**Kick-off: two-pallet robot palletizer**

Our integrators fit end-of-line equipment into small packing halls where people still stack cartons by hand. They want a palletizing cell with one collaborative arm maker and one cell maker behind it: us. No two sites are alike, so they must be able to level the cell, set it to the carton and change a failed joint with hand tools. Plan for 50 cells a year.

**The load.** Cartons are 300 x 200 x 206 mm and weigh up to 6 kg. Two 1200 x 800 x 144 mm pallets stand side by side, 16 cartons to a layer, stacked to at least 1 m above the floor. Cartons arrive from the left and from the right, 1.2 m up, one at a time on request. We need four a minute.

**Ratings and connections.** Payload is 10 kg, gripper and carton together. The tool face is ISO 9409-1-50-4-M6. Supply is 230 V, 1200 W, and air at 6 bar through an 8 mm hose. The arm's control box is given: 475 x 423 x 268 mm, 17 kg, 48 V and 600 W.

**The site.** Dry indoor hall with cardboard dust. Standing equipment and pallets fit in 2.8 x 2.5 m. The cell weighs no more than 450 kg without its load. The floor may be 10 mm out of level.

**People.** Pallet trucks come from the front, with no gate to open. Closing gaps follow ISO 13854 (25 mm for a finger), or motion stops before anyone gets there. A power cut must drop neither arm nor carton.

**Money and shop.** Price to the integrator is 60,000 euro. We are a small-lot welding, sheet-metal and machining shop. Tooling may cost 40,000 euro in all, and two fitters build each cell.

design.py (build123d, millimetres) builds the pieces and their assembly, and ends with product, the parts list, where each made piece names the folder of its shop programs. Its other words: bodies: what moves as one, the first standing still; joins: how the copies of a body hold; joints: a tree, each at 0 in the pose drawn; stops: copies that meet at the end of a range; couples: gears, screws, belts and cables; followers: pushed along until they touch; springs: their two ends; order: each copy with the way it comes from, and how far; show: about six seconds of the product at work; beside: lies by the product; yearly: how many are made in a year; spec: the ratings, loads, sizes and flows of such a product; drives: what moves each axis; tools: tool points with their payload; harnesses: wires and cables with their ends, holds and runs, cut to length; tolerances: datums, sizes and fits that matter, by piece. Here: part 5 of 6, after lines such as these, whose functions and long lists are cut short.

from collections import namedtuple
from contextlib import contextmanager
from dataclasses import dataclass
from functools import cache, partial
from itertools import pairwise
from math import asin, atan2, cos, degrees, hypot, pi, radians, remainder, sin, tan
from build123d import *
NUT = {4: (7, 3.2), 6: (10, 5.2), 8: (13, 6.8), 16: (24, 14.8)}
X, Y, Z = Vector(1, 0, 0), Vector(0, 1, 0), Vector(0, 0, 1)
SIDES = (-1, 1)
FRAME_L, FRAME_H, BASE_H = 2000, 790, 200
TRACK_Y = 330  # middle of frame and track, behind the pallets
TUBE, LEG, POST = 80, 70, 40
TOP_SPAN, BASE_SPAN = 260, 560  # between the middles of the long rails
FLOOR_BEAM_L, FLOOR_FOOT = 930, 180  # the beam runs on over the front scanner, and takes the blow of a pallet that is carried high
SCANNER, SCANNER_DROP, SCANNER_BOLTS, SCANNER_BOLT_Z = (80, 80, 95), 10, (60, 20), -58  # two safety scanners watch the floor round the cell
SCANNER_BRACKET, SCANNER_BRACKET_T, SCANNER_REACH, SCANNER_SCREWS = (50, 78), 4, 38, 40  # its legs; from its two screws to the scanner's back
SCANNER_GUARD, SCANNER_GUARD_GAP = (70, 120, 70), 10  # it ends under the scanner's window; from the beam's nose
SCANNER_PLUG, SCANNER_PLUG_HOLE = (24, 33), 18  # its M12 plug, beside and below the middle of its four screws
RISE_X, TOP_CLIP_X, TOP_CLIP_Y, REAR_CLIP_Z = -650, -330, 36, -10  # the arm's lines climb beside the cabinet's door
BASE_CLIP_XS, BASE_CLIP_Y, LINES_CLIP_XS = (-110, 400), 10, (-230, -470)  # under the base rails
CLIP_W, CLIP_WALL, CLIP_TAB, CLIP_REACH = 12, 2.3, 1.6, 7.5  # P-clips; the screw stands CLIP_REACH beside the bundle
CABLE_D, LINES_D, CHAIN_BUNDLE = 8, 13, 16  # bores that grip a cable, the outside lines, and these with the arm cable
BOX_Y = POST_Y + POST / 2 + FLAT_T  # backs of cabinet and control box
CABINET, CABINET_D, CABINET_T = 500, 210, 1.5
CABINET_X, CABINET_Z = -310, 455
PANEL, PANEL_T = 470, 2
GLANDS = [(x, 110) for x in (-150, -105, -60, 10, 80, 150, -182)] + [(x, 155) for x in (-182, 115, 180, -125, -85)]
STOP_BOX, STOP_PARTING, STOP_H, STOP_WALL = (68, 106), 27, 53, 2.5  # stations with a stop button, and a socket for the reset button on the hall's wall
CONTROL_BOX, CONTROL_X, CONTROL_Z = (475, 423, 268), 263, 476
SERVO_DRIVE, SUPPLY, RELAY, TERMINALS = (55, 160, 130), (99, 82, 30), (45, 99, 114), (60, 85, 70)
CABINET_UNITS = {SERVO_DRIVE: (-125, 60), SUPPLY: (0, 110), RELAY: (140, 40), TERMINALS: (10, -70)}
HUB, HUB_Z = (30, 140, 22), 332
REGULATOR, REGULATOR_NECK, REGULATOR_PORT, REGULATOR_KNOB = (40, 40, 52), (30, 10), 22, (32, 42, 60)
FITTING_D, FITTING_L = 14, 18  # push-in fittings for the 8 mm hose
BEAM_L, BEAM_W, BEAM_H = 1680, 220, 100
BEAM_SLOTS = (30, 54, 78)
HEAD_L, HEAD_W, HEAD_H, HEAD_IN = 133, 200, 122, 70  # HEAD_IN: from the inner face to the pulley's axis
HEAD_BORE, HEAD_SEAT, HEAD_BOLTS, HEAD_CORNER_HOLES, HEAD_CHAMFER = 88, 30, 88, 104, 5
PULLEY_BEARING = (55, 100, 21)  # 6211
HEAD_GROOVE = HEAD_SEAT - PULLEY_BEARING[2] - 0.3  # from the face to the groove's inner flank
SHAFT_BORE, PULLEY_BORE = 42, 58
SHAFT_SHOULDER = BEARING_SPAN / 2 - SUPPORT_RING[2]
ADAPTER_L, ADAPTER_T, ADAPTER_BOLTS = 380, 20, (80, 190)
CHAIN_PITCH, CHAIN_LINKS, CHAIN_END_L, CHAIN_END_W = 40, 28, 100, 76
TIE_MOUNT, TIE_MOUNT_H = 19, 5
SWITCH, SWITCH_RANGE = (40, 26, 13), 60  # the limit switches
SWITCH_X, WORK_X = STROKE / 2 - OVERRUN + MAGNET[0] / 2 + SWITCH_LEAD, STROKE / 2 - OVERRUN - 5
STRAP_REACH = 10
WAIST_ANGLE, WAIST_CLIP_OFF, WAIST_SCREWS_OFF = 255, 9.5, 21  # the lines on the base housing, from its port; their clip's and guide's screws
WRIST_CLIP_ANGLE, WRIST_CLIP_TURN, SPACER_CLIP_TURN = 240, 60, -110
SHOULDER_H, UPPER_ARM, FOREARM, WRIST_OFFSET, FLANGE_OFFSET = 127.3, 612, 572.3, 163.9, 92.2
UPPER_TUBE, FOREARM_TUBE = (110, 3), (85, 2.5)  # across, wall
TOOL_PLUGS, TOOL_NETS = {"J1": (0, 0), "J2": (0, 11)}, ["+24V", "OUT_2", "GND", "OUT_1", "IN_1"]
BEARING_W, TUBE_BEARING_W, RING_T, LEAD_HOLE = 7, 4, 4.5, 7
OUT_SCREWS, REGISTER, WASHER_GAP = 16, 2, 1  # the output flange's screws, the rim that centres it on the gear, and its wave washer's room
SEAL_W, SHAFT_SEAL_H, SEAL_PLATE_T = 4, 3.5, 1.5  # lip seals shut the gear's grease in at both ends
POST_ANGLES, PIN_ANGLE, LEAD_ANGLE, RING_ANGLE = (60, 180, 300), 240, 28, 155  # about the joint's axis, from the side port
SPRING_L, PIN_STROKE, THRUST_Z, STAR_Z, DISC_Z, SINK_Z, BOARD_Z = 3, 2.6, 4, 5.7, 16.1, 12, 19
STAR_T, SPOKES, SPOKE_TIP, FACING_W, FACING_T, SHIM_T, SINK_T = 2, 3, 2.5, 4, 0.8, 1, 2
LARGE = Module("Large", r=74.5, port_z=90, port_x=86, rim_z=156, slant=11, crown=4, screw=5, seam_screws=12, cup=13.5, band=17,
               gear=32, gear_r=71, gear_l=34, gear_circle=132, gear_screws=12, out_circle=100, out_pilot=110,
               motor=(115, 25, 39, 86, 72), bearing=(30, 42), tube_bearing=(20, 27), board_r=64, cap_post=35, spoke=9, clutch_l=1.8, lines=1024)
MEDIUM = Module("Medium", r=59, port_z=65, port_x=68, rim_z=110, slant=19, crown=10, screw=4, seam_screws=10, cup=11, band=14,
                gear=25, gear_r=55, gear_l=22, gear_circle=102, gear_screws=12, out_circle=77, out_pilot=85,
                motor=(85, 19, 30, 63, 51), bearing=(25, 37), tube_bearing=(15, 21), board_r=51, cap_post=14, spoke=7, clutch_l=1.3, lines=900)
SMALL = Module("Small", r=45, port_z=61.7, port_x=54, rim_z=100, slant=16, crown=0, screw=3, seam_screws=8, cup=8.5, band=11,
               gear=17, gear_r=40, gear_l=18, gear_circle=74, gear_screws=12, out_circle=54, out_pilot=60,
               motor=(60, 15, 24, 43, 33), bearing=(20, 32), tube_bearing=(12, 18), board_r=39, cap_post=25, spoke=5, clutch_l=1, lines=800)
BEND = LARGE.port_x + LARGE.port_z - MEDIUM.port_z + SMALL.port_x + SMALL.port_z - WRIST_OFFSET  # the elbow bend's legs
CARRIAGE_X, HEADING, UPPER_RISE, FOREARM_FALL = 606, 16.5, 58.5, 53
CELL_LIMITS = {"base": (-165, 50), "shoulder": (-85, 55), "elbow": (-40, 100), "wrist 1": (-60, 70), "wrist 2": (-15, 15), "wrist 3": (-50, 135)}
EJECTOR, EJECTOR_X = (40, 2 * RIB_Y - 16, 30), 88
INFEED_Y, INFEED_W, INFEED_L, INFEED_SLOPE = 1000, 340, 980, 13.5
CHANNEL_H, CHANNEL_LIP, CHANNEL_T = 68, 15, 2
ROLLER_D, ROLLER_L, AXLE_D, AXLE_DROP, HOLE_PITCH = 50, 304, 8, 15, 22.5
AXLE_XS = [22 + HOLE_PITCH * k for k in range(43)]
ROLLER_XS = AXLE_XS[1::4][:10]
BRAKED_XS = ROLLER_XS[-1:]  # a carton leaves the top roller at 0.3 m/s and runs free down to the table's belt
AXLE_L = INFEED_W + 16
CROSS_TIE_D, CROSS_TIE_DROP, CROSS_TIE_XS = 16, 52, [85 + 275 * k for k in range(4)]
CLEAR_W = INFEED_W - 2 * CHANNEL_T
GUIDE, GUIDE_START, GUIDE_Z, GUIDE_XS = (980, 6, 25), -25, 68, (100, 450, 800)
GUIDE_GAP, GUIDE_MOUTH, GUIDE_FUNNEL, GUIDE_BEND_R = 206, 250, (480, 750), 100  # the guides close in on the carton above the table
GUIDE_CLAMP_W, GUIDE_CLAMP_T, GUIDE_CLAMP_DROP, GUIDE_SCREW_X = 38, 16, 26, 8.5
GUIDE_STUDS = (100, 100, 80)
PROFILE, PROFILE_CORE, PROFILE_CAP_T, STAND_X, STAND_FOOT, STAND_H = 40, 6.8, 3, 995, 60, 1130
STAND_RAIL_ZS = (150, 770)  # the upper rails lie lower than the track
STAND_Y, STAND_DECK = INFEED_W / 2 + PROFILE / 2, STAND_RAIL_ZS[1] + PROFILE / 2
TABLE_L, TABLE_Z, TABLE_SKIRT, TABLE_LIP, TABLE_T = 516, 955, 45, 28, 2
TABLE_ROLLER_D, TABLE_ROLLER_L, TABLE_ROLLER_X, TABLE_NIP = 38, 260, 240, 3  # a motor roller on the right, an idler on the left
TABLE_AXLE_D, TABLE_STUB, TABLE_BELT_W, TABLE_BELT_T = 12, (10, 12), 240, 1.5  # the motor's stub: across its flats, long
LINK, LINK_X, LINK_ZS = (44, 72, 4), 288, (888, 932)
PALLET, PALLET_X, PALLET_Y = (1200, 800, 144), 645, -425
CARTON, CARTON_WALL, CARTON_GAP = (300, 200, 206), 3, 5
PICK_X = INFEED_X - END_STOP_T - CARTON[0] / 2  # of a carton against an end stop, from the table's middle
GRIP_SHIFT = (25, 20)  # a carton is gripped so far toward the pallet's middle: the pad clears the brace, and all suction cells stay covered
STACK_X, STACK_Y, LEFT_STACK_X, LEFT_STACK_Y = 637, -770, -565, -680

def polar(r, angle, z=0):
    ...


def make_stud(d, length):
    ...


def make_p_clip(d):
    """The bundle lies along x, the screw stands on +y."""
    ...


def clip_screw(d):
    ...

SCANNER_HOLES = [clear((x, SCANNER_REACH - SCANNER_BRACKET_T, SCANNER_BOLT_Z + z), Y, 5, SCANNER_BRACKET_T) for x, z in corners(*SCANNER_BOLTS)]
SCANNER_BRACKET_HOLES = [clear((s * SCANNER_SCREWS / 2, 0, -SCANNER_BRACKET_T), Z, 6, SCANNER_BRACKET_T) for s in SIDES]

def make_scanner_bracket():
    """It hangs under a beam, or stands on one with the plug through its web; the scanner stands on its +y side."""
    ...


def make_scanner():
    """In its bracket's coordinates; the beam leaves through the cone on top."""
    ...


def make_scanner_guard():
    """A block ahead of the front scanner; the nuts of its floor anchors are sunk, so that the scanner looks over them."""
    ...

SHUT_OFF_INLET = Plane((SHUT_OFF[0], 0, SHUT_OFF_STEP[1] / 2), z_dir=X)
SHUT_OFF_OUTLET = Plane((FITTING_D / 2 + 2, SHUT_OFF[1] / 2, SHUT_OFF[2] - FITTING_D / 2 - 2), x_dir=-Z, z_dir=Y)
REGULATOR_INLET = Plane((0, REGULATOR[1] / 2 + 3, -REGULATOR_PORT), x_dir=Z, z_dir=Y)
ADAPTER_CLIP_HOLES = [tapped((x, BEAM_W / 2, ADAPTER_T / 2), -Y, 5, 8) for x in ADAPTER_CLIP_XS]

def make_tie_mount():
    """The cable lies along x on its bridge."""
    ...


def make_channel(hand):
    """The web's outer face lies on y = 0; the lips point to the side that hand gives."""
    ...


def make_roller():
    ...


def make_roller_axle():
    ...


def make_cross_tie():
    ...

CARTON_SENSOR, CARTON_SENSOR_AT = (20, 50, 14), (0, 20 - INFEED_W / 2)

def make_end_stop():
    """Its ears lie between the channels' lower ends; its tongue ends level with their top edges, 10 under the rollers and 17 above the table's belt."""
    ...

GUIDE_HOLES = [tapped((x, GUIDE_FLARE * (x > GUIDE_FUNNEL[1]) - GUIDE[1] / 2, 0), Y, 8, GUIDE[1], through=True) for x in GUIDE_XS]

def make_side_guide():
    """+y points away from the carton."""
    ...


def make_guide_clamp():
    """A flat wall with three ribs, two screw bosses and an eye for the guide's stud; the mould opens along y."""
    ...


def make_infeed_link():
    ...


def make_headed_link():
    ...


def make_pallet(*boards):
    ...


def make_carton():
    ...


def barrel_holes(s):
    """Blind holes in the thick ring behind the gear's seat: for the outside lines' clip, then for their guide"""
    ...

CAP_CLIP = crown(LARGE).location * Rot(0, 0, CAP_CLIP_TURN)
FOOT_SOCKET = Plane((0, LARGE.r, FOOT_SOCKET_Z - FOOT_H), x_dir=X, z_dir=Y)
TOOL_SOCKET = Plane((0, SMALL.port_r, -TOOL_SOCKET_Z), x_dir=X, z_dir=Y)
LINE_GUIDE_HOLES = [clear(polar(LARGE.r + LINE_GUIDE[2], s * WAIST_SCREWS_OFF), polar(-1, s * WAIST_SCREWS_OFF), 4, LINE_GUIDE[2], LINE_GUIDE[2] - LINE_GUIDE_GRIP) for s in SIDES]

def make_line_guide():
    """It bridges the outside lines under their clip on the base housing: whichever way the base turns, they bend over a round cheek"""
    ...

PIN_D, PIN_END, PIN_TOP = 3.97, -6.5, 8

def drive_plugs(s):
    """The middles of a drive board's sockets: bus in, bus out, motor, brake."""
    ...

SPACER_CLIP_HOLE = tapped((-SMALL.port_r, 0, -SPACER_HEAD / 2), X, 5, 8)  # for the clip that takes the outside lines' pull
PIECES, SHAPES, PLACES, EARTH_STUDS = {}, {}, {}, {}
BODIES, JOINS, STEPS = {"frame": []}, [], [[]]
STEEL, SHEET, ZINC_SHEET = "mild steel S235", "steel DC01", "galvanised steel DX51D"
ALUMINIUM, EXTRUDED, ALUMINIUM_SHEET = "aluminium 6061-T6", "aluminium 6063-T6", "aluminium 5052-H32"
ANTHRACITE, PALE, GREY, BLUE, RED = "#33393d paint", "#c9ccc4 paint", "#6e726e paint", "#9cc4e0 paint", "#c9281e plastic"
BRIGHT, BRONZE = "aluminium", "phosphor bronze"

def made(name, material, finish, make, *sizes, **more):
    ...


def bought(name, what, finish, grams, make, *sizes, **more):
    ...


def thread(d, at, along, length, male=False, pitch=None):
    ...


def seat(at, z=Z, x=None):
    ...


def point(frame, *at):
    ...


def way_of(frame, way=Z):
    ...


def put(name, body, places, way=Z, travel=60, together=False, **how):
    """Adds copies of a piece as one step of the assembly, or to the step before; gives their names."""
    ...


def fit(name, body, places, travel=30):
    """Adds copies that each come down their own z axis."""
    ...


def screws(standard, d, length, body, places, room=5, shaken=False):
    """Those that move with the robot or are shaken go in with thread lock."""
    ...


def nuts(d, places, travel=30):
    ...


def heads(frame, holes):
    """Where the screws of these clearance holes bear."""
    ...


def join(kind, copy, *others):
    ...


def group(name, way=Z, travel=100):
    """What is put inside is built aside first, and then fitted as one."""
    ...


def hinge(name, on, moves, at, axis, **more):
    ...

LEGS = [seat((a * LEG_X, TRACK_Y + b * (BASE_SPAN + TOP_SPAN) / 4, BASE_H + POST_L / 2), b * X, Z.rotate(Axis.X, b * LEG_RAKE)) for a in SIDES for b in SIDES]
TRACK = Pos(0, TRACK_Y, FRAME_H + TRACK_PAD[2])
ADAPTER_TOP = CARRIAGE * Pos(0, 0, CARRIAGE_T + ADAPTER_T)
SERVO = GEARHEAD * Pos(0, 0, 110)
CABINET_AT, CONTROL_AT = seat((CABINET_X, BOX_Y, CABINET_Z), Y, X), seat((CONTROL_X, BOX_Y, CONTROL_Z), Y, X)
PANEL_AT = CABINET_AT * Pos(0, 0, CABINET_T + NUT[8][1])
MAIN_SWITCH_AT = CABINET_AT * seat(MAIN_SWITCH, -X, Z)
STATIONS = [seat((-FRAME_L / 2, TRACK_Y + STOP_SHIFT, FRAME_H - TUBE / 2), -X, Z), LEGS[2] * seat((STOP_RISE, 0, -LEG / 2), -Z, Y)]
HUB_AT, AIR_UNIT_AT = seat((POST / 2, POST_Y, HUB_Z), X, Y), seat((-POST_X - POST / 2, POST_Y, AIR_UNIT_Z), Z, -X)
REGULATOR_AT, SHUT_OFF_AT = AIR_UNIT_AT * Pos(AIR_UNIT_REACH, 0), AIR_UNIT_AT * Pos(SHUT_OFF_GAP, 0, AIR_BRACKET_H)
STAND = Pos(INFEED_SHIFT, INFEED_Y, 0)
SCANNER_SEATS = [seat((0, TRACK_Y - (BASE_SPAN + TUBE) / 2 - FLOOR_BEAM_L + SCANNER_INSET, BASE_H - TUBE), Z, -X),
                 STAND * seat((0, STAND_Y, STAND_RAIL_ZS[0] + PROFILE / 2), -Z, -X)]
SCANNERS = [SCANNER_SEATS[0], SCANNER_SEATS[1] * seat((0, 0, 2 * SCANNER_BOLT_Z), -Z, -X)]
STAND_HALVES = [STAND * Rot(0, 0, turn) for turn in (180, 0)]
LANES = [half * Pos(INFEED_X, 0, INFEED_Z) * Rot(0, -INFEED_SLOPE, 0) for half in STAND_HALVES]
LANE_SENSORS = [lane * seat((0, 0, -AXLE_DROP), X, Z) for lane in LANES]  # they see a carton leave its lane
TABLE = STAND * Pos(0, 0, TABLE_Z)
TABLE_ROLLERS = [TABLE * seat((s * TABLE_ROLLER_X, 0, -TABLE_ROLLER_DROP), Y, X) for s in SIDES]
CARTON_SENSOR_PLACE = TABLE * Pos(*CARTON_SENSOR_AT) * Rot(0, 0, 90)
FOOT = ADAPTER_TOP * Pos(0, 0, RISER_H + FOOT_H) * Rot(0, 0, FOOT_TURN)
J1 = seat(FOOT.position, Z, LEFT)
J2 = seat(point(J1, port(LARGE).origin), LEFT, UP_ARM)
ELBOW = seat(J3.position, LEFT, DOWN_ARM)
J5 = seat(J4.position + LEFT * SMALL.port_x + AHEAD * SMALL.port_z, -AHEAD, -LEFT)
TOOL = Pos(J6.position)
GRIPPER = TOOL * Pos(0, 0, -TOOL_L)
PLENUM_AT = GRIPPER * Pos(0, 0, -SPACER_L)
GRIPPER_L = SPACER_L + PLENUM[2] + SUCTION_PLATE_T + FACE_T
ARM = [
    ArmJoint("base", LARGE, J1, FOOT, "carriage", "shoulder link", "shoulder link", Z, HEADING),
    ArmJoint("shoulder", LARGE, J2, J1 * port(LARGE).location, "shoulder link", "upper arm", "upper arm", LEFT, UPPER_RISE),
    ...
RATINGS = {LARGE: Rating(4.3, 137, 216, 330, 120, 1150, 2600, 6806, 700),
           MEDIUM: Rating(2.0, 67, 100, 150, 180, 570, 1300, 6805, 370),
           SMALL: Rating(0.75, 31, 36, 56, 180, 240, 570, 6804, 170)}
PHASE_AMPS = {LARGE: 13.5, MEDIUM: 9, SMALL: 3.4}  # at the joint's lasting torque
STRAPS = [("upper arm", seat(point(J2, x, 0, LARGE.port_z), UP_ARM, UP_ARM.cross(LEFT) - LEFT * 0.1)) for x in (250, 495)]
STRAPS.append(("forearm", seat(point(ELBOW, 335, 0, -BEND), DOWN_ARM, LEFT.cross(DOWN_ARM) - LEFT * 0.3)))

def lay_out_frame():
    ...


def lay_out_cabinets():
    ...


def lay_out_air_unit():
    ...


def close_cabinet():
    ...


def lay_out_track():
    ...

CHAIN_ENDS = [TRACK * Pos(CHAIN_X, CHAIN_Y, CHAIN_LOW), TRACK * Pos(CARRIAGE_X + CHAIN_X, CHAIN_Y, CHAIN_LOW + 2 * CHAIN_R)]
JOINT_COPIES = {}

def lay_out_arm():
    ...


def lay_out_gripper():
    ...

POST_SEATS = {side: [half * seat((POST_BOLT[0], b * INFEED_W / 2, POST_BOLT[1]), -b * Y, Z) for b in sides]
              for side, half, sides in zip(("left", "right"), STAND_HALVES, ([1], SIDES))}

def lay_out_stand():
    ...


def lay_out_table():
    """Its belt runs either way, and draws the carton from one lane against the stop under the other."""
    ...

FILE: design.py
def lay_out_infeeds():
    """The left lane's upper end hangs on one post, the right lane's between two."""
    edge = INFEED_W / 2
    for side, half, slope, sensor in zip(("left", "right"), STAND_HALVES, LANES, LANE_SENSORS):
        across = way_of(half, Y)
        with group(f"{side} infeed"):
            lay_out_channel(side, slope, -1, "Left channel")
            lay_out_rollers(side, slope)
            put(made("Cross tie", ALUMINIUM, BRIGHT, make_cross_tie), "frame", [slope * seat((x, 0, -CROSS_TIE_DROP), Z, Y) for x in CROSS_TIE_XS], across, 20)
            with group(f"{side} end stop", way_of(slope, -X), 50):
                put(made("End stop", STEEL, "zinc steel", make_end_stop), "frame", slope)
                fit("Carton sensor", "frame", [sensor])
                screws("ISO7380", 4, 8, "frame", [sensor * Pos(0, s * (CARTON_SENSOR[1] / 2 + 8), 3) for s in SIDES])
            lay_out_channel(side, slope, 1, "Right channel")
            for b in SIDES:
                screws("ISO7380", 6, 16, "frame", [slope * seat((x, b * edge, -CROSS_TIE_DROP), b * Y) for x in CROSS_TIE_XS])
                screws("ISO7380", 8, 12, "frame", [slope * seat((AXLE_XS[0], b * edge, -AXLE_DROP), b * Y)])
                nuts(8, [slope * seat((x, b * edge, -AXLE_DROP), b * Y) for x in BRAKED_XS])
        screws("ISO7380", 6, 10, "frame", [at * Pos(0, 0, CHANNEL_T) for at in POST_SEATS[side]], 60)
        for b in SIDES:
            name, make = ("Headed link", make_headed_link) if (side, b) == ("left", -1) else ("Infeed link", make_infeed_link)
            fit(made(name, STEEL, "black paint", make), "frame", [half * seat((LINK_X, b * edge, sum(LINK_ZS) / 2), b * Y, X)])
            screws("ISO7380", 6, 12, "frame", [half * seat((LINK_X, b * (edge + LINK[2]), z), b * Y) for z in LINK_ZS])


def lay_out_channel(side, slope, b, name):
    """Its guide stands on three studs; two nuts on each set it to the carton and clamp it."""
    edge, outward = INFEED_W / 2, way_of(slope, b * Y)
    with group(f"{side} infeed, {name.lower()}", way_of(slope, Y)):
        put(made(name, ZINC_SHEET, "zinc steel", make_channel, -b), "frame", slope * Pos(0, b * edge))
        clamps = [slope * seat((x, b * edge, 0), Z, -b * X) for x in GUIDE_XS]
        put(made("Guide clamp", "PA6-GF30", "black plastic", make_guide_clamp), "frame", clamps, outward)
        screws("TAPPING", 4.8, 16, "frame", [at * seat((s * GUIDE_SCREW_X, CHANNEL_T, -GUIDE_CLAMP_DROP), Y) for at in clamps for s in SIDES])
        guide = slope * seat((0, b * (GUIDE_GAP + GUIDE[1]) / 2, GUIDE_Z), b * Z, X)
        with group(f"{side} infeed, {name.lower()}'s guide", -outward, 80):
            put(made("Side guide", EXTRUDED, BRIGHT, make_side_guide), "frame", guide)
            for hole, length in zip(GUIDE_HOLES, GUIDE_STUDS):
                stud = bought(f"Stud M8x{length}, thread lock", f"ROD M8x{length}", "zinc steel", 0, make_stud, 8, length)
                fit(stud, "frame", [guide * seat(hole.at + Y * (length + 0.2), Y)])
            nuts(8, [at * seat((0, NUT[8][1], GUIDE_Z), -Y) for at in clamps], travel=50)
        nuts(8, [at * seat((0, -GUIDE_CLAMP_T, GUIDE_Z), -Y) for at in clamps])


def lay_out_rollers(side, slope):
    free, braked = "gravity conveyor roller 50 x 304 on ball bearings, sprung axle 8 x 356", "conveyor roller 50 x 304 with centrifugal brake for 0.3 m/s, threaded axle M8 x 356"
    ends = [thread(8, Z * s * AXLE_L / 2, -s * Z, (AXLE_L - CLEAR_W) / 2, True) for s in SIDES]
    for k, x in enumerate(ROLLER_XS, 1):
        at, body = slope * seat((x, 0, -AXLE_DROP), Y), f"{side} roller {k}"
        if x in BRAKED_XS:
            axle = bought("Brake roller axle", braked, "zinc steel", 145, make_roller_axle, material="steel", threads=ends)
            roller = bought("Brake roller", braked, "#4d68b8 plastic", 450, make_roller, material="PVC")
        else:
            axle = bought("Roller axle", free, "zinc steel", 145, make_roller_axle, material="steel")
            roller = bought("Conveyor roller", free, "#4d68b8 plastic", 190, make_roller, material="PVC")
        put(axle, "frame", at, way_of(slope, Y), 20, together=k > 1)
        put(roller, body, at, together=True)
        hinge(body, "frame", body, at.position, Y)


def lay_out_scanners():
    """One looks over the floor in front of the pallets, the other over the back and both sides, above the stand's cross bars and the frame's base."""
    scanner = bought("Safety scanner", "safety laser scanner 24 V 6 W, 270 degrees, protective field 5 m, two safe outputs, M12 plug", "yellow plastic", 500, make_scanner,
                     material="aluminium", threads=[thread(5, h.at + Y * h.depth, Y, 8) for h in SCANNER_HOLES])
    for side, at, upright, room in zip(("front", "rear"), SCANNER_SEATS, SCANNERS, (5, 120)):
        with group(f"{side} scanner", way_of(at, Y), 70):
            put(made("Scanner bracket", STEEL, ANTHRACITE, make_scanner_bracket), "frame", at)
            put(scanner, "frame", upright, way_of(at, Y))
            screws("ISO7380", 5, 10, "frame", heads(at, SCANNER_HOLES))
        screws("ISO7380", 6, 12, "frame", heads(at, SCANNER_BRACKET_HOLES), room)


def lay_out_guard():
    """It is anchored to the floor once the cell stands, and touches nothing of it."""
    nose = TRACK_Y - (BASE_SPAN + TUBE) / 2 - FLOOR_BEAM_L
    put(made("Scanner guard", STEEL, "yellow paint", make_scanner_guard), "frame", Pos(0, nose - SCANNER_GUARD_GAP - SCANNER_GUARD[1] / 2), -Y, 200)


def lay_out_load():
    long, wide, high = CARTON
    carton = bought("Carton", "corrugated carton 300 x 200 x 206, empty", "#c4b07c card", 220, make_carton, material="card", prop=True)

    def column(x, front, count, turned=False):
        step = long if turned else wide
        return [(x, front + step / 2 + k * (step + CARTON_GAP), turned) for k in range(count)]

    def overlap(a, b):
        reach = [sum(CARTON[k ^ c[2]] for c in (a, b)) / 2 for k in range(2)]
        return all(abs(a[k] - b[k]) < reach[k] - 10 for k in range(2))

    beside, pitch = (long + wide) / 2 + CARTON_GAP, long + CARTON_GAP
    bonded = column(STACK_X - beside, STACK_Y, 3) + column(STACK_X, STACK_Y, 2, True) + column(STACK_X + beside, STACK_Y, 3)
    straight = [spot for k in (-1, 0, 1) for spot in column(STACK_X + k * pitch, STACK_Y, 3)]
    begun = column(LEFT_STACK_X - wide / 2, LEFT_STACK_Y, 2, True) + column(LEFT_STACK_X - wide / 2 - beside, LEFT_STACK_Y + 15, 2)
    for s, name, boards, grams, layers in ((-1, "Light pallet", (78,) * 7, 15000, [begun]),
                                           (1, "Euro pallet", (145, 100, 145, 100, 145), 24000, [bonded, straight, bonded, straight[:3] + straight[5:6]])):
        pallet = put(bought(name, f"wooden {name.lower()} 1200 x 800", "pine", grams, make_pallet, *boards, material="pine", prop=True), "frame", Pos(s * PALLET_X, PALLET_Y), -Y, 900)
        below = []
        for level, layer in enumerate(layers):
            names = put(carton, "frame", [Pos(x, y, PALLET[2] + level * high) * Rot(0, 0, 90 * turned) for x, y, turned in layer], -Y, 900)
            for copy, spot in zip(names, layer):
                join("rests", copy, *([other for other, under in below if overlap(spot, under)] or [pallet]))
            below = list(zip(names, layer))
    put(carton, "tool", GRIPPER * Pos(0, 0, -GRIPPER_L - high), -Y, 600)


lay_out_frame()
lay_out_cabinets()
lay_out_air_unit()
lay_out_track()
lay_out_arm()
lay_out_gripper()
lay_out_stand()
lay_out_table()
lay_out_infeeds()
lay_out_scanners()


# ================================================================ Wiring
# 230 V by the main switch and the 10 A breaker: track servo drive (4 A), 24 V supply (0.5 A), arm control box (4 A).
# 48 V, 12.5 A from the control box, by the arm cable and from board to board: each drive board feeds its motor (J3) and its brake
#   solenoid (J4) and reads its two encoders on the board; the tool board gives the ejector's valves 24 V, 0.6 A.
#   A solenoid pulls in on the full 48 V for 50 ms, and is then held by pulses of a quarter of the time, as on 12 V.
#   A fuse stands where the bus gets thinner: 8 A on the elbow's board for the wrists, 2 A on the last wrist's for the tool.
# The servo drive feeds the track motor and its brake, reads the encoder, and stops the track at once on either limit switch.
# 24 V, 2 A from the supply: the servo drive's logic, the track's brake and limit switches (1 A), the safety relay (0.3 A) and both scanners (0.5 A).
#   Either stop button, or the control box's safe outputs when the arm stops on a contact, drops the relay: the track is braked and loses its torque,
#   and the arm stands, until both reset buttons are pressed. Anyone within 1.7 m of the track or the pallets breaks a scanner's field: the track is braked
#   and loses its torque, and the arm stands, each joint at rest on its brake pin. The pallets hide someone who stands on or beside them, so the relay
#   latches this stop too. The reset buttons hang on the hall's walls, outside the scanned floor, and plug into the stop stations: the cell starts again
#   only when both are pressed, one after the other, and both fields stay clear from the first press to the second.
#   In the arm's reduced mode the relay holds the track to its safe speed.
# Mounting plate and cabinet each have an earth wire and a stud, the lid a strap to the cabinet; the frame is earthed through the cabinet's four bolts.
# 24 V, 2 A from the control box: sensor hub (0.3 A), with the three carton sensors and the ejector's vacuum switch, and the table's motor roller (0.9 A).
#   The line signal calls for one carton at a time, on one lane, when the table is clear. That lane's sensor starts the belt, which stops a second
#   after the table's sensor has seen the carton. The roller's supply is a safe output, which drops whenever the arm is stopped.
# Air, 6 bar: supply hose, shut-off valve, filter regulator, two hoses to the ejector, which draws on the plenum and by 24 orifices on the cells of the suction face.

HARNESSES = []
BUS_WIRES = (("+48V", "red"), ("GND", "black"), ("BUS_A", "white"), ("BUS_B", "blue"))
MAINS = (("L", "brown"), ("N", "blue"), ("PE", "green-yellow"))
CONTROL_RAIL = (("+24V", "red"), ("0V", "blue"))
SENSOR = {1: ("+24V", "brown"), 3: ("0V", "blue"), 4: ("SIGNAL", "black")}  # IEC 60947-5-2
SCANNER_NETS = (("+24V", "brown"), ("CLEAR_1", "white"), ("0V", "blue"), ("CLEAR_2", "black"))
ROLLER_NETS = (("+24V", "brown"), ("REVERSE", "white"), ("0V", "blue"), ("FAULT", "black"), ("RUN", "grey"))
CAN = {3: ("0V", "black"), 4: ("CAN_H", "white"), 5: ("CAN_L", "blue")}  # CiA 303-1
CORE_COLOURS = ("white", "brown", "green", "yellow", "grey", "pink", "blue", "red", "black")  # DIN 47100
TOOL_COLOURS = ("brown", "white", "blue", "black", "grey")
TOOL_SOCKET_PINS = {"IN_1": 4, "+24V": 5, "OUT_2": 6, "OUT_1": 7, "GND": 8}  # M8 with eight pins, IEC 61076-2-104; the first three are spare


def end(on, by, frame, at, out, row=X, **more):
    return {"on": on, "by": by, "at": point(frame, at), "out": way_of(frame, out), "row": way_of(frame, row), **more}


def hold(how, copy, frame, at, along):
    return {how: copy, "at": point(frame, at), "along": way_of(frame, along)}


def tie(at, normal, along, across, on, body="frame"):
    """Sticks a tie mount on a face, and gives the hold of a bundle so wide."""
    place = seat(at, normal, along)
    mount = put(bought("Tie mount", "self-adhesive cable tie mount 19 x 19", "black plastic", 1, make_tie_mount, material="PA6"), body, place, normal, 15)
    join("glue", mount, on)
    return hold("tie", mount, place, (0, 0, TIE_MOUNT_H + across / 2), X)


def clip(place, d, body="frame"):
    """Screws a P-clip on, and gives its hold."""
    name = bought(f"P-clip {d}", f"rubber-lined steel P-clip DIN 3016 for {d} mm, M5", "black rubber", round(0.6 * d), make_p_clip, d, material="steel")
    copy, = fit(name, body, [place], 15)
    screws("ISO7380", 5, 8, body, [place * Pos(0, clip_screw(d), CLIP_TAB)])
    return hold("by", copy, place, (0, 0, CLIP_WALL + d / 2), X)


def lines_clip(frame, hole, turn, body):
    """A clip for the outside lines on a tapped hole; they run along the frame's z, turned so far."""
    return clip(frame * seat(hole.at, -hole.along, Z) * Rot(0, 0, turn) * Pos(0, -clip_screw(LINES_D)), LINES_D, body)


def base_clips(rail, side):
    """A row of cable clips under the front or the rear base rail."""
    return [clip(seat((x, TRACK_Y + rail * BASE_SPAN / 2 + side * BASE_CLIP_Y, BASE_H - TUBE), -Z, -side * X), CABLE_D) for x in BASE_CLIP_XS]


def last_put():
    return STEPS[0][-1]["put"][0]


def way(frame, *spots):
    return [point(frame, at) for at in spots]


def harness(name, a, b, *via, cover=None, **more):
    """One run from end a to end b; via: free lengths, points and holds in turn."""
    holds = {f"hold {k}": item for k, item in enumerate(via) if isinstance(item, dict)}
    run = ["a", *[f"hold {k}" if isinstance(item, dict) else item for k, item in enumerate(via)], "b"]
    HARNESSES.append({"name": name, "ends": {"a": a, "b": b}, "holds": holds, "runs": [{"via": run, "cover": cover} if cover else run], **more})


def wires(nets, size, amps):
    return [[net, f"a.{pin}", f"b.{pin}", f"{size} {colour}", amps * (net != "PE")] for pin, (net, colour) in enumerate(nets, 1)]


def cable(kind, d, nets=(), amps=0, a="a", b="b"):
    """nets: by pin, or in turn from pin 1."""
    pins = nets.items() if isinstance(nets, dict) else enumerate(nets, 1)
    cores = [[net, str(pin), str(pin), colour, 0 if net == "PE" else 0.05 if "BUS" in net else amps] for pin, (net, colour) in pins]
    return {"kind": kind, "d": d, "from": a, "to": b, **({"cores": cores} if cores else {})}


def hub(k, by="M8 3"):
    return end("Sensor hub-1", by, HUB_AT, (-HUB[0] / 2, 26 * (3 - k), HUB[2] / 2), -X, Y, keyed="by numbered sleeves")

def wire_arm():
    def plug(j, ref):
        return {"board": JOINT_COPIES[j.name]["board"], "ref": ref, "fitted_in_place": True, "keyed": "by numbered sleeves"}

    def through_shaft(j, ref):
        s, (x, y) = j.size, drive_plugs(j.size)[ref]
        return way(j.frame, (0, 0, s.web_z - 6), (0, 0, s.gear_z), (0, 0, s.tube_z + 4), (x / 2, y / 2, s.board_z + 27))

    def to_port(j, ref):
        s, (x, y) = j.size, drive_plugs(j.size)[ref]
        return way(j.frame, (x + 7, y, s.board_z + 24), (s.board_flat + 7, y / 2, s.board_z + 6), (s.board_flat + 11, 0, (s.board_z + s.port_z) / 2), (s.port_x + 4, 0, s.port_z))

    def bus(name, a, b, length, points, size, amps, after, fused=False, cover="twisted"):
        nets = [("FUSED>+48V", "red"), *BUS_WIRES[1:]] if fused else BUS_WIRES
        harness(name, a, b, length, *points, after=after, wires=wires(nets, size, amps)[:2] + wires(nets, "AWG22 PTFE", 0.05)[2:], cover=cover)

    base, shoulder, elbow, wrist_1, wrist_2, wrist_3 = ARM
    inlet = end("Base socket-1", "lead", FOOT * FOOT_SOCKET.location, (0, 0, -12), -Z, pitch=2.5)
    tool = {"board": "Tool board-1", "ref": "J1"}
    bus("Base feed", inlet, plug(base, "J1"), 305, way(FOOT, (0, 25, -16)) + through_shaft(base, "J1"), "AWG16 PTFE", 10, "@base joint")
    bus("Shoulder feed", plug(base, "J2"), plug(shoulder, "J1"), 325, to_port(base, "J2") + through_shaft(shoulder, "J1"), "AWG16 PTFE", 10, "@shoulder joint")
    bus("Elbow feed", plug(shoulder, "J2"), plug(elbow, "J1"), 655, to_port(shoulder, "J2") + to_port(elbow, "J1")[::-1], "AWG16 PTFE", 10, "@elbow joint", cover="braid")
    bus("Wrist 1 feed", plug(elbow, "J2"), plug(wrist_1, "J1"), 825,
        through_shaft(elbow, "J2")[::-1] + way(ELBOW, (0.3 * BEND, 0, -0.7 * BEND), (BEND, 0, -BEND)) + to_port(wrist_1, "J1")[::-1], "AWG18 PTFE", 6, "@wrist 1 joint", fused=True)
    for before, j, amps in ((wrist_1, wrist_2, 5), (wrist_2, wrist_3, 3.5)):
        bus(f"{j.name.capitalize()} feed", plug(before, "J2"), plug(j, "J1"), 250, (to_port(j, "J1") + through_shaft(before, "J2"))[::-1], "AWG18 PTFE", amps, f"@{j.name} joint")
    bus("Tool feed", {**plug(wrist_3, "J2"), "after": "@tool flange"}, tool, 165, through_shaft(wrist_3, "J2")[:0:-1], "AWG22 PTFE", 0.4, "Tool socket-1", fused=True)
    harness("Tool socket leads", {"board": "Tool board-1", "ref": "J2", "fitted_in_place": True}, end("Tool socket-1", "lead", TOOL * TOOL_SOCKET.location, (0, 0, -7), -Z, pitch=1),
            35, point(TOOL, 0, 20, 4), after="Tool socket-1",
            wires=[[net, f"a.{TOOL_NETS.index(net) + 1}", f"b.{pin}", f"AWG26 PTFE {CORE_COLOURS[pin - 1]}", 0.3] for net, pin in TOOL_SOCKET_PINS.items()])
    for j in ARM:
        s, own = j.size, JOINT_COPIES[j.name]
        size, motor_length, brake_length = {LARGE: ("AWG14 PTFE", 140, 23), MEDIUM: ("AWG18 PTFE", 120, 21), SMALL: ("AWG20 PTFE", 105, 23)}[s]
        leads = end(own["windings"], "lead", j.frame * Rot(0, 0, LEAD_ANGLE), (s.stator_r - 2, 0, s.back_z - 9), X, Y, pitch=2)
        harness(f"{j.name.capitalize()} motor leads", leads, plug(j, "J3"), motor_length,
                *way(j.frame, polar(s.stator_r + 11, LEAD_ANGLE, s.back_z), polar(s.stator_r + 8, 24, s.board_z + 6), polar(s.post_r + 8, 60, s.board_z + (30 if s is LARGE else 23))),
                after=own["board"], wires=wires(zip("UVW", ("red", "white", "black")), size, PHASE_AMPS[s]), cover="braid")
        leads = end(own["coil"], "lead", j.frame, polar(s.pin_r, PIN_ANGLE, s.board_z + 5) + X * 5.5, X, Z, pitch=1.2)
        harness(f"{j.name.capitalize()} brake leads", leads, plug(j, "J4"), brake_length, after=own["board"], wires=wires((("+48V", "red"), ("BRAKE", "black")), "AWG26 PTFE", 0.13))


def terminal(size, copy, x, z, out=Y):
    at = PANEL_AT * Pos(CABINET_UNITS[size][0], -CABINET_UNITS[size][1], PANEL_T)
    return end(copy, "ferrule", at, Vector(x, 0, z) + out * size[1] / 2, out, pitch=5)


def gland(k, copy=None):
    x, z = GLANDS[k - 1]
    return hold("by", copy or f"Cable gland-{k}", CABINET_AT, (x, CABINET / 2 + 7, z), Y)


def control(by, x):
    return end("Arm control box-1", by, CONTROL_AT, (x, CONTROL_BOX[1] / 2, 150), Y, keyed="by numbered sleeves")


def earth_lug(name):
    nut, lug = EARTH_STUDS[name]
    return end(nut, "ring M4", lug, (0, 0, 0), -X, Z)


def wire_cell():
    def isolator(at, out):
        return end("Main switch-1", "ferrule", MAIN_SWITCH_AT, at, out, pitch=10)

    def station(k, **more):
        return end(f"Stop station base-{k}", "M12 8", STATIONS[k - 1], (0, -STOP_BOX[1] / 2, STOP_PARTING / 2), -Y, Z, **more)

    drive, supply = partial(terminal, SERVO_DRIVE, "Track servo drive-1"), partial(terminal, SUPPLY, "Power supply-1")
    relay, breaker = partial(terminal, RELAY, "Safety relay-1"), partial(terminal, TERMINALS, "Mains breaker-1")
    inside = {"after": "Main switch handle-1"}
    harness("Switched mains", isolator((0, 0, -50 - CABINET_T), -Z), breaker(0, 25), 570, *way(CABINET_AT, (-100, -165, 155), (-60, -60, 150), (-50, 120, 110), (-10, 165, 50)),
            wires=wires(MAINS, "1.5 mm2", 8.5), cover="sleeve", **inside)
    harness("Servo mains", breaker(-20, 30, -Y), drive(0, 20), 145, wires=wires(MAINS, "1.5 mm2", 4), **inside)
    harness("Supply mains", breaker(0, 15, -Y), supply(-20, 15), 100, wires=wires(MAINS, "1.5 mm2", 0.5), **inside)
    harness("Relay supply", supply(30, 15), relay(0, 20, -Y), 150, wires=wires(CONTROL_RAIL, "0.75 mm2", 0.8), **inside)
    harness("Servo control supply", supply(10, 15), drive(0, 30, -Y), 310, *way(CABINET_AT, (-10, -35, 60), (-60, -100, 65), (-90, -185, 45)),
            wires=wires(CONTROL_RAIL, "0.75 mm2", 1), cover="twisted", **inside)
    harness("Torque off", relay(0, 60, -Y), drive(0, 60, -Y), 360, point(CABINET_AT, 0, -205, 70),
            wires=wires((("STO_1", "orange"), ("STO_2", "violet"), ("SLOW_1", "white"), ("SLOW_2", "grey"), ("0V", "blue")), "0.5 mm2", 0.05), cover="sleeve", **inside)

    outside = {"after": last_put()}
    harness("Mains cord", {"by": "open", "at": (-490, 1260, 5), "out": -Y}, isolator((0, 30, -28), Y), 1010, (-490, 600, 5), gland(8), 405,
            cables=[cable("3x1.5 cable", 8, MAINS, 8.5)], **outside)
    harness("Control box mains", breaker(20, 30, -Y), control("C13", -170), 370, point(CABINET_AT, 65, -10, 70), gland(5), 525, (-140, 350, 70), (20, 370, 70),
            cables=[cable("3x1.5 cable", 8, MAINS, 4)], **outside)
    safety = list(zip(("STOP_1", "STOP_2", "ARM_OK_1", "ARM_OK_2", "REDUCED_1", "REDUCED_2", "0V", "CLEAR_1", "CLEAR_2"), CORE_COLOURS))
    harness("Control box stop", relay(0, 95), control("M12 12", -120), 250, gland(6), 485, (-80, 320, 90), (60, 330, 85), cables=[cable("9x0.25 cable", 8, safety, 0.05)], **outside)
    harness("Track bus", drive(0, 120), control("M12 5", -70), 255, gland(3), 815, (-250, 400, 40), (80, 420, 50), cables=[cable("3x0.5 screened cable", 8, CAN, 0.05)], **outside)
    motor = (*zip("UVW", ("brown", "black", "grey")), MAINS[2], ("BRAKE+", "red"), ("BRAKE-", "blue"))
    encoder = (("+5V", "red"), ("0V", "black"), ("DATA+", "white"), ("DATA-", "blue"))
    for k, name, kind, nets, amps, by in ((1, "Track motor cable", "6x0.75 screened cable", motor, 2.8, "M17 6"), (2, "Track encoder cable", "4x0.5 screened cable", encoder, 0.2, "M12 4")):
        near, far = base_clips(1, SIDES[k - 1])
        harness(name, drive(0, 20 + 33 * k), end("Track servo motor-1", by, SERVO, (0, 30, 30 + 40 * k), Y), 245, gland(k), 575 - 35 * k, (-420 + 40 * k, 440, 50 + 20 * k),
                near, 515, far, 1060, (600, 670 + 10 * k, 110), (850, 680 + 10 * k, 380), cables=[cable(kind, CABLE_D, nets, amps)], after=last_put())
    buttons = [cable("6x0.75 cable", CABLE_D, list(zip(("STOP_1A", "STOP_1B", "STOP_2A", "STOP_2B", "RESET_A", "RESET_B"), CORE_COLOURS)), 0.05)]
    leg = tie(point(LEGS[1], 0, 0, LEG / 2), X, way_of(LEGS[1], X), CABLE_D, "Frame leg-2")
    harness("Stop button cable", relay(0, 60), station(1, exit=-Z), 515, *way(CABINET_AT, (90, 160, 90), (-130, 170, 95)), gland(7), 850,
            (-570, 380, 70), (-760, 490, 90), (-890, 550, 260), leg, 470, (-916, 470, 640), (-965, 350, 675), cables=buttons, after=last_put())
    near, far = base_clips(-1, 1)
    leg = tie(point(LEGS[2], -150, LEG / 2, 0), way_of(LEGS[2], Y), way_of(LEGS[2], X), CABLE_D, "Station leg-1")
    harness("Right stop button cable", relay(0, 30), station(2), 305, point(CABINET_AT, 90, 130, 55), gland(4), 480, (-290, 230, 70), (-230, 90, 95), near, 515, far, 705,
            (620, 85, 100), (850, 140, 130), (905, 155, 235), leg, 230, (1000, 168, 420), cables=buttons, after=last_put())
    harness("Air supply", {"by": "open", "at": (-820, 1260, 5), "out": -Y}, end("Shut-off valve-1", "fitting", SHUT_OFF_AT * SHUT_OFF_INLET.location, (0, 0, FITTING_L), Z), 1300,
            (-820, 950, 5), (-830, 690, 215), (-825, 420, 330), (-770, 230, 378), cables=[cable("black PU hose 8x6", 8)], **outside)
    elbows = [end(copy, "fitting", at, (FITTING_L, 0, FITTING_D), X, Y)
              for copy, at in (("Shut-off valve-1", SHUT_OFF_AT * SHUT_OFF_OUTLET.location), ("Regulator fitting-1", REGULATOR_AT * REGULATOR_INLET.location))]
    harness("Regulator feed", *elbows, 130, cables=[cable("blue PU hose 8x6", 8)], after="Shut-off valve-1")
    harness("Hub trunk", hub(5, "M12 8"), control("M12 8", -20), 545, (90, 90, 230), (200, 260, 120),
            cables=[cable("8x0.25 cable", 6, {**{k: (f"IN_{k}", CORE_COLOURS[k - 1]) for k in range(1, 5)}, 5: ("+24V", "grey"), 7: ("0V", "blue")}, 0.3)])
    harness("Line signal", {"by": "open", "at": (393, 1260, 5), "out": -Y}, control("M12 4", 130), 1060, (393, 520, 5),
            cables=[cable("3x0.25 cable", 6, {2: ("SEND_LEFT", "white"), 3: ("0V", "blue"), 4: ("SEND_RIGHT", "black")}, 0.05)])
    wire_limit_switches(drive)
    wire_scanners(relay)
    close_cabinet()
    for name, z, length in (("Mounting plate", 15, 115), ("Cabinet", 35, 175)):
        harness(f"{name} earth", breaker(24, z), earth_lug(name), length, wires=wires(MAINS[2:], "2.5 mm2", 0), **inside)
    # The strap is still slack with the door wide open.
    harness("Lid earth", earth_lug("Hinge"), earth_lug("Lid"), 190, point(CABINET_AT, -175, 100, 180), wires=wires(MAINS[2:], "2.5 mm2 flex", 0), **inside)


def sensor_cable():
    return [cable("3x0.25 cable", 4, SENSOR, 0.05)]


def wire_limit_switches(drive):
    def beam(x):
        return tie(point(TRACK, x, BEAM_W / 2, 66), Y, X, 4, "Track beam-1")

    rear, cores = TRACK_Y + (TOP_SPAN + TUBE) / 2, [cable("3x0.25 cable", 4, list(SENSOR.values()), 0.05)]
    for k, (s, along_beam) in enumerate(zip(SIDES, ([205], [138, beam(568), 423, beam(150), 455, beam(-300), 205, beam(-500), 180])), 1):
        switch = end(f"Limit switch-{k}", "lead", TRACK, (s * (SWITCH_X - SWITCH[0] / 2), (BEAM_W + SWITCH[2]) / 2, BEAM_SLOTS[-1]), -s * X, Z, pitch=1)
        x, y = -590 + 12 * s, BOX_Y + 70 + 12 * s
        rail = tie((x, rear, FRAME_H - TUBE / 2), Y, Z, 4, "Rear top rail-1")
        high, low = [tie((CABINET_X - CABINET / 2, y, z), -X, Z, 4, "Cabinet-1") for z in (520, 330)]
        harness(f"Limit switch cable {k}", switch, drive(14 * s, 104), *along_beam, (x, rear - 15, FRAME_H + 25), rail, 410 - 15 * s,
                (x - 8, rear - 2, 695), (x - 20, rear - 60, 675), (-590, y + 10, 650), high, 195, low, 545 + 25 * s, (-606, y + 10, 205),
                (-600, y + 30, 100), (-490, y + 70, 75 - 12 * s), gland(len(GLANDS) - 2 + k, f"Sensor cable gland-{k}"), 250, cables=cores, after=last_put())


def wire_scanners(relay):
    def under(x, y, z, along, on):
        return tie((x, y, z), -Z, along, CABLE_D, on)

    low, rail = BASE_H - TUBE, STAND_RAIL_ZS[0] - PROFILE / 2
    nose, middle, root = [under(0, y, low, Y, "Floor beam-1") for y in (-600, -320, -40)]
    front = [220, (24, -735, 55), nose, 290, middle, 290, root, 575, (-60, 170, 75), (-180, 340, 95), gland(9), 255]
    rear = [445, under(-150, INFEED_Y - STAND_Y, rail, Y, "Stand rail-1"), 555, (-140, 610, 50), (-130, 430, 80), gland(10), 270]
    for k, (side, at, route, z) in enumerate(zip(("Front", "Rear"), SCANNERS, (front, rear), (110, 78)), 1):
        plug = end(f"Safety scanner-{k}", "M12 4", at, (-SCANNER_PLUG[0], SCANNER_REACH, SCANNER_BOLT_Z - SCANNER_PLUG[1]), -Y)
        harness(f"{side} scanner cable", plug, relay(0, z), *route, cables=[cable("4x0.75 cable", CABLE_D, SCANNER_NETS, 0.25)], after=last_put())


def wire_sensors():
    def rail_tie(x, k):
        return tie(point(STAND, x, -STAND_Y - PROFILE / 2, STAND_RAIL_ZS[k]), -Y, Z, 4, f"Stand rail-{k + 1}")

    upper, lower = rail_tie(-130, 1), rail_tie(-130, 0)
    harness("Carton sensor cable", end("Carton sensor-1", "lead", CARTON_SENSOR_PLACE, (0, CARTON_SENSOR[1] / 2, 11), Y, X, pitch=1), hub(3), 295, point(STAND, -100, -190, 950),
            point(STAND, -130, -220, 870), upper, 625, lower, 1155, point(STAND, -110, -290, 10), (100, 220, 10), (90, 120, 150), (70, 100, 290), cables=sensor_cable())
    for k, (s, side, sensor) in enumerate(zip(SIDES, ("Left", "Right"), LANE_SENSORS), 1):
        upper = tie(point(STAND, 100 * s, -STAND_Y, STAND_RAIL_ZS[1] - PROFILE / 2), -Z, X, 4, "Stand rail-2")
        lower = rail_tie(15 * s, 0)
        harness(f"{side} lane sensor cable", end(f"Carton sensor-{k + 1}", "lead", sensor, (-CARTON_SENSOR[0] / 2, 0, 8), -X, Y, pitch=1), hub(k), 420, point(STAND, 270 * s, -60, 800),
                upper, 660, point(STAND, 25 * s, -STAND_Y - 15, 660), lower, 1185 - 20 * s, point(STAND, 30 + 15 * s, -290, 10), (135 - 10 * s, 220, 10), (120 - 10 * s, 120, 150),
                (90 - 6 * s, 100, 330 - 13 * s), cables=sensor_cable())
    upper, lower = [tie(point(STAND, TABLE_ROLLER_X, STAND_Y + PROFILE / 2, STAND_RAIL_ZS[k]), Y, Z, 5, f"Stand rail-{k + 3}") for k in (1, 0)]
    front = tie(point(STAND, 440, -STAND_Y, STAND_RAIL_ZS[0] - PROFILE / 2), -Z, Y, 5, "Stand rail-1")
    harness("Table motor cable", end("Motor roller axle-1", "lead", TABLE_ROLLERS[1], (0, 0, INFEED_W / 2 + TABLE_STUB[1]), Z, pitch=1), control("M8 5", 185),
            200, point(TABLE, TABLE_ROLLER_X, 230, -70), upper, 625, lower, 540, point(STAND, 280, 150, 55), front, 540, (450, 640, 85), (448, 450, 110),
            cables=[cable("5x0.34 cable", 5, ROLLER_NETS, 0.9)])


def wire_dress():
    """The arm cable, two air hoses and the violet sensor line: through the chain, and then the first to the arm's foot, the others outside the arm to the gripper.

    Base, shoulder and wrist 1 each have a loop of their own for a whole turn either way. The loops at the elbow and over
    wrists 2 and 3 reach as far as these joints can go before the arm meets itself.
    """
    ejector = PLENUM_AT * Pos(EJECTOR_X, 0, EJECTOR[2])
    ends = {"control": end("Arm control box-1", "M17 4", CONTROL_AT, (60, CONTROL_BOX[1] / 2, 220), Y),
            "base": end("Base socket-1", "M17 4", FOOT * FOOT_SOCKET.location, (0, 0, 18), Z),
            "hub": hub(4),
            "switch": end("Vacuum ejector-1", "M8 3", ejector, (-13, -8, 0), Z, exit=-Y)}
    for k, name in enumerate(("suction", "blow-off")):
        ends[f"{name} air"] = end("Air service unit-1", "fitting", REGULATOR_AT, (0, -REGULATOR_INLET.origin.Y, 14 * k - 7 - REGULATOR_PORT), -Y, Z)
        ends[name] = end("Vacuum ejector-1", "fitting", ejector, (13 * k, -2, 0), Z)
    holds = {name: hold("by", f"Energy chain end-{k}", at, (-CHAIN_END_L / 2, 0, 0), X) for k, (name, at) in enumerate(zip(("fixed", "moving"), CHAIN_ENDS), 1)}
    for name, copy, (_, at), tube in zip(("low", "high", "fore"), ("Upper arm strap-1", "Upper arm strap-2", "Forearm strap-1"), STRAPS, (UPPER_TUBE, UPPER_TUBE, FOREARM_TUBE)):
        holds[name] = hold("by", copy, at, (tube[0] / 2 + STRAP_REACH, 0, 0), Z)
    for name, x in zip(("near", "far"), LINES_CLIP_XS):
        holds[name] = clip(seat((x, TRACK_Y + BASE_SPAN / 2, BASE_H - TUBE), -Z, -X), LINES_D)
    holds["frame"] = clip(seat((RISE_X, TRACK_Y + (TOP_SPAN + TUBE) / 2, FRAME_H - TUBE / 2 + REAR_CLIP_Z), Y, Z), CHAIN_BUNDLE)
    holds["top"] = clip(seat((TOP_CLIP_X, TRACK_Y + TOP_SPAN / 2 + TOP_CLIP_Y, FRAME_H), Z, -X), CHAIN_BUNDLE)
    for name, hole, turn in zip(("edge", "carriage"), ADAPTER_CLIP_HOLES, (-90, 180)):
        holds[name] = lines_clip(ADAPTER_TOP * Pos(0, 0, -ADAPTER_T), hole, turn, "carriage")
    waist = barrel_holes(LARGE)[0]
    holds["waist"] = lines_clip(J1, waist, 0, "shoulder link")
    guide = J1 * Rot(0, 0, WAIST_ANGLE) * Pos(0, 0, waist.at.Z)
    put(made("Line guide", "PA12", "black plastic", make_line_guide), "shoulder link", guide, way_of(guide, X), 30)
    screws("ISO4762", 4, 12, "shoulder link", heads(guide, LINE_GUIDE_HOLES))
    holds["cap"] = clip(J2 * CAP_CLIP, LINES_D, "upper arm")
    holds["wrist"] = lines_clip(J5, barrel_holes(SMALL)[0], WRIST_CLIP_TURN, "wrist 1 link")
    holds["gripper"] = lines_clip(GRIPPER, SPACER_CLIP_HOLE, SPACER_CLIP_TURN, "tool")
    runs = [["control", 715, (260, 480, 70), (0, 540, 55), (-140, 600, 80), "near"],
            ["hub", 810, (10, 105, 300), (-40, 140, 300), (-45, 240, 285), (-50, 400, 130), (-90, 540, 70), "near"], {"via": ["near", 245, "far"], "cover": "ties"},
            {"via": ["far", 825, (-590, 580, 95), (-660, 530, 200), "frame"], "cover": "ties"},
            ["suction air", 720, (-650, 470, 310), "frame"], ["blow-off air", 700, (-640, 460, 330), "frame"],
            {"via": ["frame", 435, (-600, 510, 860), (-480, 500, 845), "top", 216, "fixed"], "cover": "ties"},
            {"via": ["fixed", CHAIN_PITCH * CHAIN_LINKS + CHAIN_END_L, "moving"], "chain": True}, ["moving", 365, point(ADAPTER_TOP, -255, 90, 48), "base"],
            {"via": ["moving", 270, *way(ADAPTER_TOP, (-205, 170, 18), (-205, 135, -12), (-150, 121, -24)), "edge", 175, point(ADAPTER_TOP, 45, 131, -48), "carriage"], "cover": "ties"},
            ["carriage", 800, *way(ADAPTER_TOP, (80, 130, 90), (110, 200, 190), (110, 300, 150), (75, 290, 75), (35, 180, 50), (5, 100, 85)), "waist"],
            ["waist", 780, *way(ADAPTER_TOP, (10, 110, 220), (10, 220, 240), (-60, 290, 170), (-160, 220, 110), (-250, 100, 85), (-280, -25, 130)), "cap"],
            ["cap", 305, *way(J2, (70, -40, 185), (150, -68, 128)), "low"], ["low", 250, "high"],
            # The elbow's loop carries its own slack, as the lines don't slide in their straps
            {"via": ["high", 700, *way(ELBOW, (75, -10, 52), (95, 70, 35), (125, 140, -10), (150, 150, -70), (170, 100, -110), (240, 50, -100)), "fore"], "cover": "ties"},
            ["fore", 720, *way(TOOL, (50, 195, 215), (25, 170, 145), (15, 180, 60), (-5, 190, -20), (-60, 185, -75), (-130, 155, -60), (-140, 125, 15), (-95, 115, 80)), "wrist"],
            ["wrist", 750, *way(TOOL, (-10, 70, 145), (-25, 5, 185), (-100, -15, 170), (-140, 25, 115), (-125, 65, 45), (-70, 55, -20)), "gripper"],
            *[["gripper", length, *way(GRIPPER, (-40, y, -32), (20, y - 12, -22)), name] for name, length, y in (("switch", 195, -45), ("suction", 215, -50), ("blow-off", 235, -55))]]
    lines = [cable("4x1.5 screened robot cable", 9, BUS_WIRES, 10, "control", "base"), cable("3x0.25 violet robot cable", 5, SENSOR, 0.05, "hub", "switch")]
    lines += [cable("black PU hose 6x4", 6, a=f"{name} air", b=name) for name in ("suction", "blow-off")]
    HARNESSES.append({"name": "Dress", "ends": ends, "holds": holds, "runs": runs, "cables": lines})
    cores = [[net, str(TOOL_SOCKET_PINS[net]), str(pin), colour, 0.3] for pin, (net, colour) in enumerate(zip(TOOL_NETS, TOOL_COLOURS), 1)]
    harness("Valve cable", end("Tool socket-1", "M8 8", TOOL * TOOL_SOCKET.location, (0, 0, 8), Z, Y, exit=X), end("Vacuum ejector-1", "M8 5", ejector, (8, -24, 0), Z), 160,
            cables=[{**cable("5x0.14 robot cable", 4.4), "cores": cores}])


wire_arm()
wire_cell()
wire_sensors()
wire_dress()
lay_out_guard()
lay_out_load()


def fits(*features):
    return {"general": "ISO 2768-mK", "features": list(features)}


def sized(at, size, ra=0.8):
    return {"at": at, "size": size, "ra": ra}


def placed(at):
    return {"at": at, "place": 0.05}


def joint_fits(s):
    """The placed faces set the wave washer's room, the clutch spring's height and the output seal's depth."""
    close, front, rear = [-0.008, 0.007], s.out_z + WASHER_GAP + BEARING_W, s.back_z + THRUST_Z
    return {
        "rotor shaft": fits(*[sized((0, s.shaft_r, z), close) for z in (s.out_z + 4, s.back_z)], sized((0, s.wave_r, s.wave_z + 4), close),
                            sized((0, s.land_r, s.seat_z + 2), "h9"), sized((0, s.motor[4] / 2, s.stack_z + 4), [-0.015, 0.015]),
                            sized((0, s.tube_bearing[1] / 2, s.shaft_z - 2), "H7"), *[placed((0, s.shaft_r + 0.7, z)) for z in (front, rear - BEARING_W)],
                            placed((0, s.shaft_r - 0.25, s.clip_z))),
        "motor carrier": fits(sized((0, s.bearing[1] / 2, s.back_z), "H6"), sized((0, s.stator_r, s.stack_z + 4), [-0.02, 0.02]),
                              sized((0, s.stator_r + 1, s.gear_z + 1.5), [-0.015, 0.02]), placed((0, s.gear_r - 1, s.gear_z)), placed((0, s.bearing[1] / 2 - 0.8, rear))),
        "output flange": fits(sized((0, s.bearing[1] / 2, s.out_z + 4), "H6"), sized((0, s.tube_r, s.out_z - 2), "H7"), sized((0, s.journal_r, s.out_z - 1), "h9"),
                              sized((0, s.out_pilot / 2, s.out_z + 1), "H8", 1.6), placed((0, s.bearing[1] / 2 - 2, s.out_z))),
        "housing": fits(sized((0, s.seal_r, s.seal_z - 2), "H8", 1.6), placed((0, s.seal_r - 0.5, s.seal_z)), placed((0, s.gear_r - 1, s.seat_z))),
        "seal plate": fits(sized((0, s.land_r + SHAFT_SEAL_H, 2), "H8", 1.6), sized((0, s.stator_r + 1, -1), "h8", 1.6)),
        "clutch hub": fits(sized((0, s.shaft_r, STAR_Z), [-0.015, 0.015]), sized((0, s.clutch_r, STAR_Z + 0.7), [-0.015, 0.015]), placed((0, s.clutch_r + 1.5, STAR_Z))),
        "brake star wheel": fits(sized((0, s.clutch_r, STAR_T / 2), "H8")),
        "cable tube": fits(sized((0, s.tube_r, s.shaft_z - 2), "js7"))}


TOLERANCES = {  # the journals are tight in their bearings; their bands lie about the drawn size
    "Pulley shaft": fits(*[sized((0, PULLEY_BEARING[0] / 2, s * (SHAFT_SHOULDER + 10)), [-0.008, 0.011]) for s in SIDES],
                         *[placed((0, PULLEY_BEARING[0] / 2 + 0.6, s * SHAFT_SHOULDER)) for s in SIDES], sized((0, SHAFT_BORE / 2, SHAFT_SHOULDER), "H7")),
    "Track head": fits(*[sized((0, s * (HEAD_W / 2 - HEAD_SEAT + 10), PULLEY_BEARING[1] / 2), "H7") for s in SIDES],
                       *[placed((0, s * (HEAD_W / 2 - depth), PULLEY_BEARING[1] / 2 + over)) for s in SIDES for depth, over in ((HEAD_SEAT, -3), (HEAD_GROOVE, 1))]),
    "Brake pin bush": fits(sized((0, 4, -2.5), [-0.006, 0.006]), sized((0, 2, -2.5), "H7")),
    "Brake pin": fits(sized((0, PIN_D / 2, -2), [-0.008, 0.008])),
    **{f"{s.name} {name}": features for s in RATINGS for name, features in joint_fits(s).items()}}

def reach(track, at, turn=0, top=Z):
    """The joint values that bring the middle of the carton's underside to a point, with its top facing this way."""
    wrist = Vector(at) + top * (CARTON[2] + GRIPPER_L + FLANGE_OFFSET) - Vector(track, TRACK_Y, J2.position.Z)
    ahead = (wrist.X ** 2 + wrist.Y ** 2 - WRIST_OFFSET ** 2) ** 0.5
    heading = degrees(atan2(wrist.X, -wrist.Y) + atan2(WRIST_OFFSET, ahead))
    left = polar(1, heading + 180)
    axis = top.cross(left).normalized()  # wrist 2's
    pitch, link = asin(axis.Z), SMALL.port_x + SMALL.port_z
    out, up = ahead - link * cos(pitch), wrist.Z - link * sin(pitch)
    along = (out ** 2 + up ** 2 + UPPER_ARM ** 2 - FOREARM ** 2) / (2 * hypot(out, up))
    rise = atan2(up, out) + atan2((UPPER_ARM ** 2 - along ** 2) ** 0.5, along)
    fall = degrees(atan2(UPPER_ARM * sin(rise) - up, out - UPPER_ARM * cos(rise)))
    shoulder, level = degrees(rise) - UPPER_RISE, fall - FOREARM_FALL
    edge = polar(1, 90 - turn).cross(top)  # the carton's long one
    twist = heading + turn + remainder(degrees(atan2(edge.dot(axis), edge.dot(top.cross(axis)))) - heading - turn, 360)
    values = {"track": track - CARRIAGE_X, "base": heading - HEADING, "shoulder": shoulder, "elbow": -shoulder - level,
              "wrist 1": level + degrees(pitch), "wrist 2": degrees(asin(top.dot(left))), "wrist 3": twist - HEADING}
    assert abs(track) <= WORK_X and all(low <= values[name] <= high for name, (low, high) in CELL_LIMITS.items())
    return {name: round(value, 2) for name, value in values.items()}


def pallet_place(side, column, row, layer=0, lift=2):
    """Track and tool for a place of the 4 x 4 layer, counted from the brace and from the frame."""
    x = PALLET_X + CARTON[0] * (column - 1.5) + GRIP_SHIFT[0] * (1 if column < 2 else -1)
    y = PALLET_Y - CARTON[1] * (row - 1.5) - GRIP_SHIFT[1] * (1 if row < 2 else -1)
    return reach(side * min(x + WRIST_OFFSET, WORK_X), (side * x, y, PALLET[2] + layer * CARTON[2] + lift))


def dip(track, place, turn):
    """Square down to a carton's place, and up again."""
    return [(reach(track, point(place, 0, 0, lift), turn, way_of(place)), seconds) for lift, seconds in ((240, 1.5), (85, 0.6), (1, 0.5), (85, 0.5), (240, 0.6))]


def feed(moves, turns):
    """During the first of these moves the table's belt runs, until its roller has made so many turns from the start."""
    (first, seconds), *rest = moves
    return [({**first, "table motor roller": 360 * turns}, seconds), *rest]


def table_place(side):
    """Where the carton from the lane on this side comes to rest."""
    return STAND * Pos(side * (1 - PICK_X), 0, TABLE_Z + TABLE_BELT_T)


LANE_TOP = LANES[0] * Pos(ROLLER_XS[-2], 0, ROLLER_D / 2 - AXLE_DROP)
OVER_STACK = reach(CARRIAGE_X, (TOOL.position.X, TOOL.position.Y, 1080))
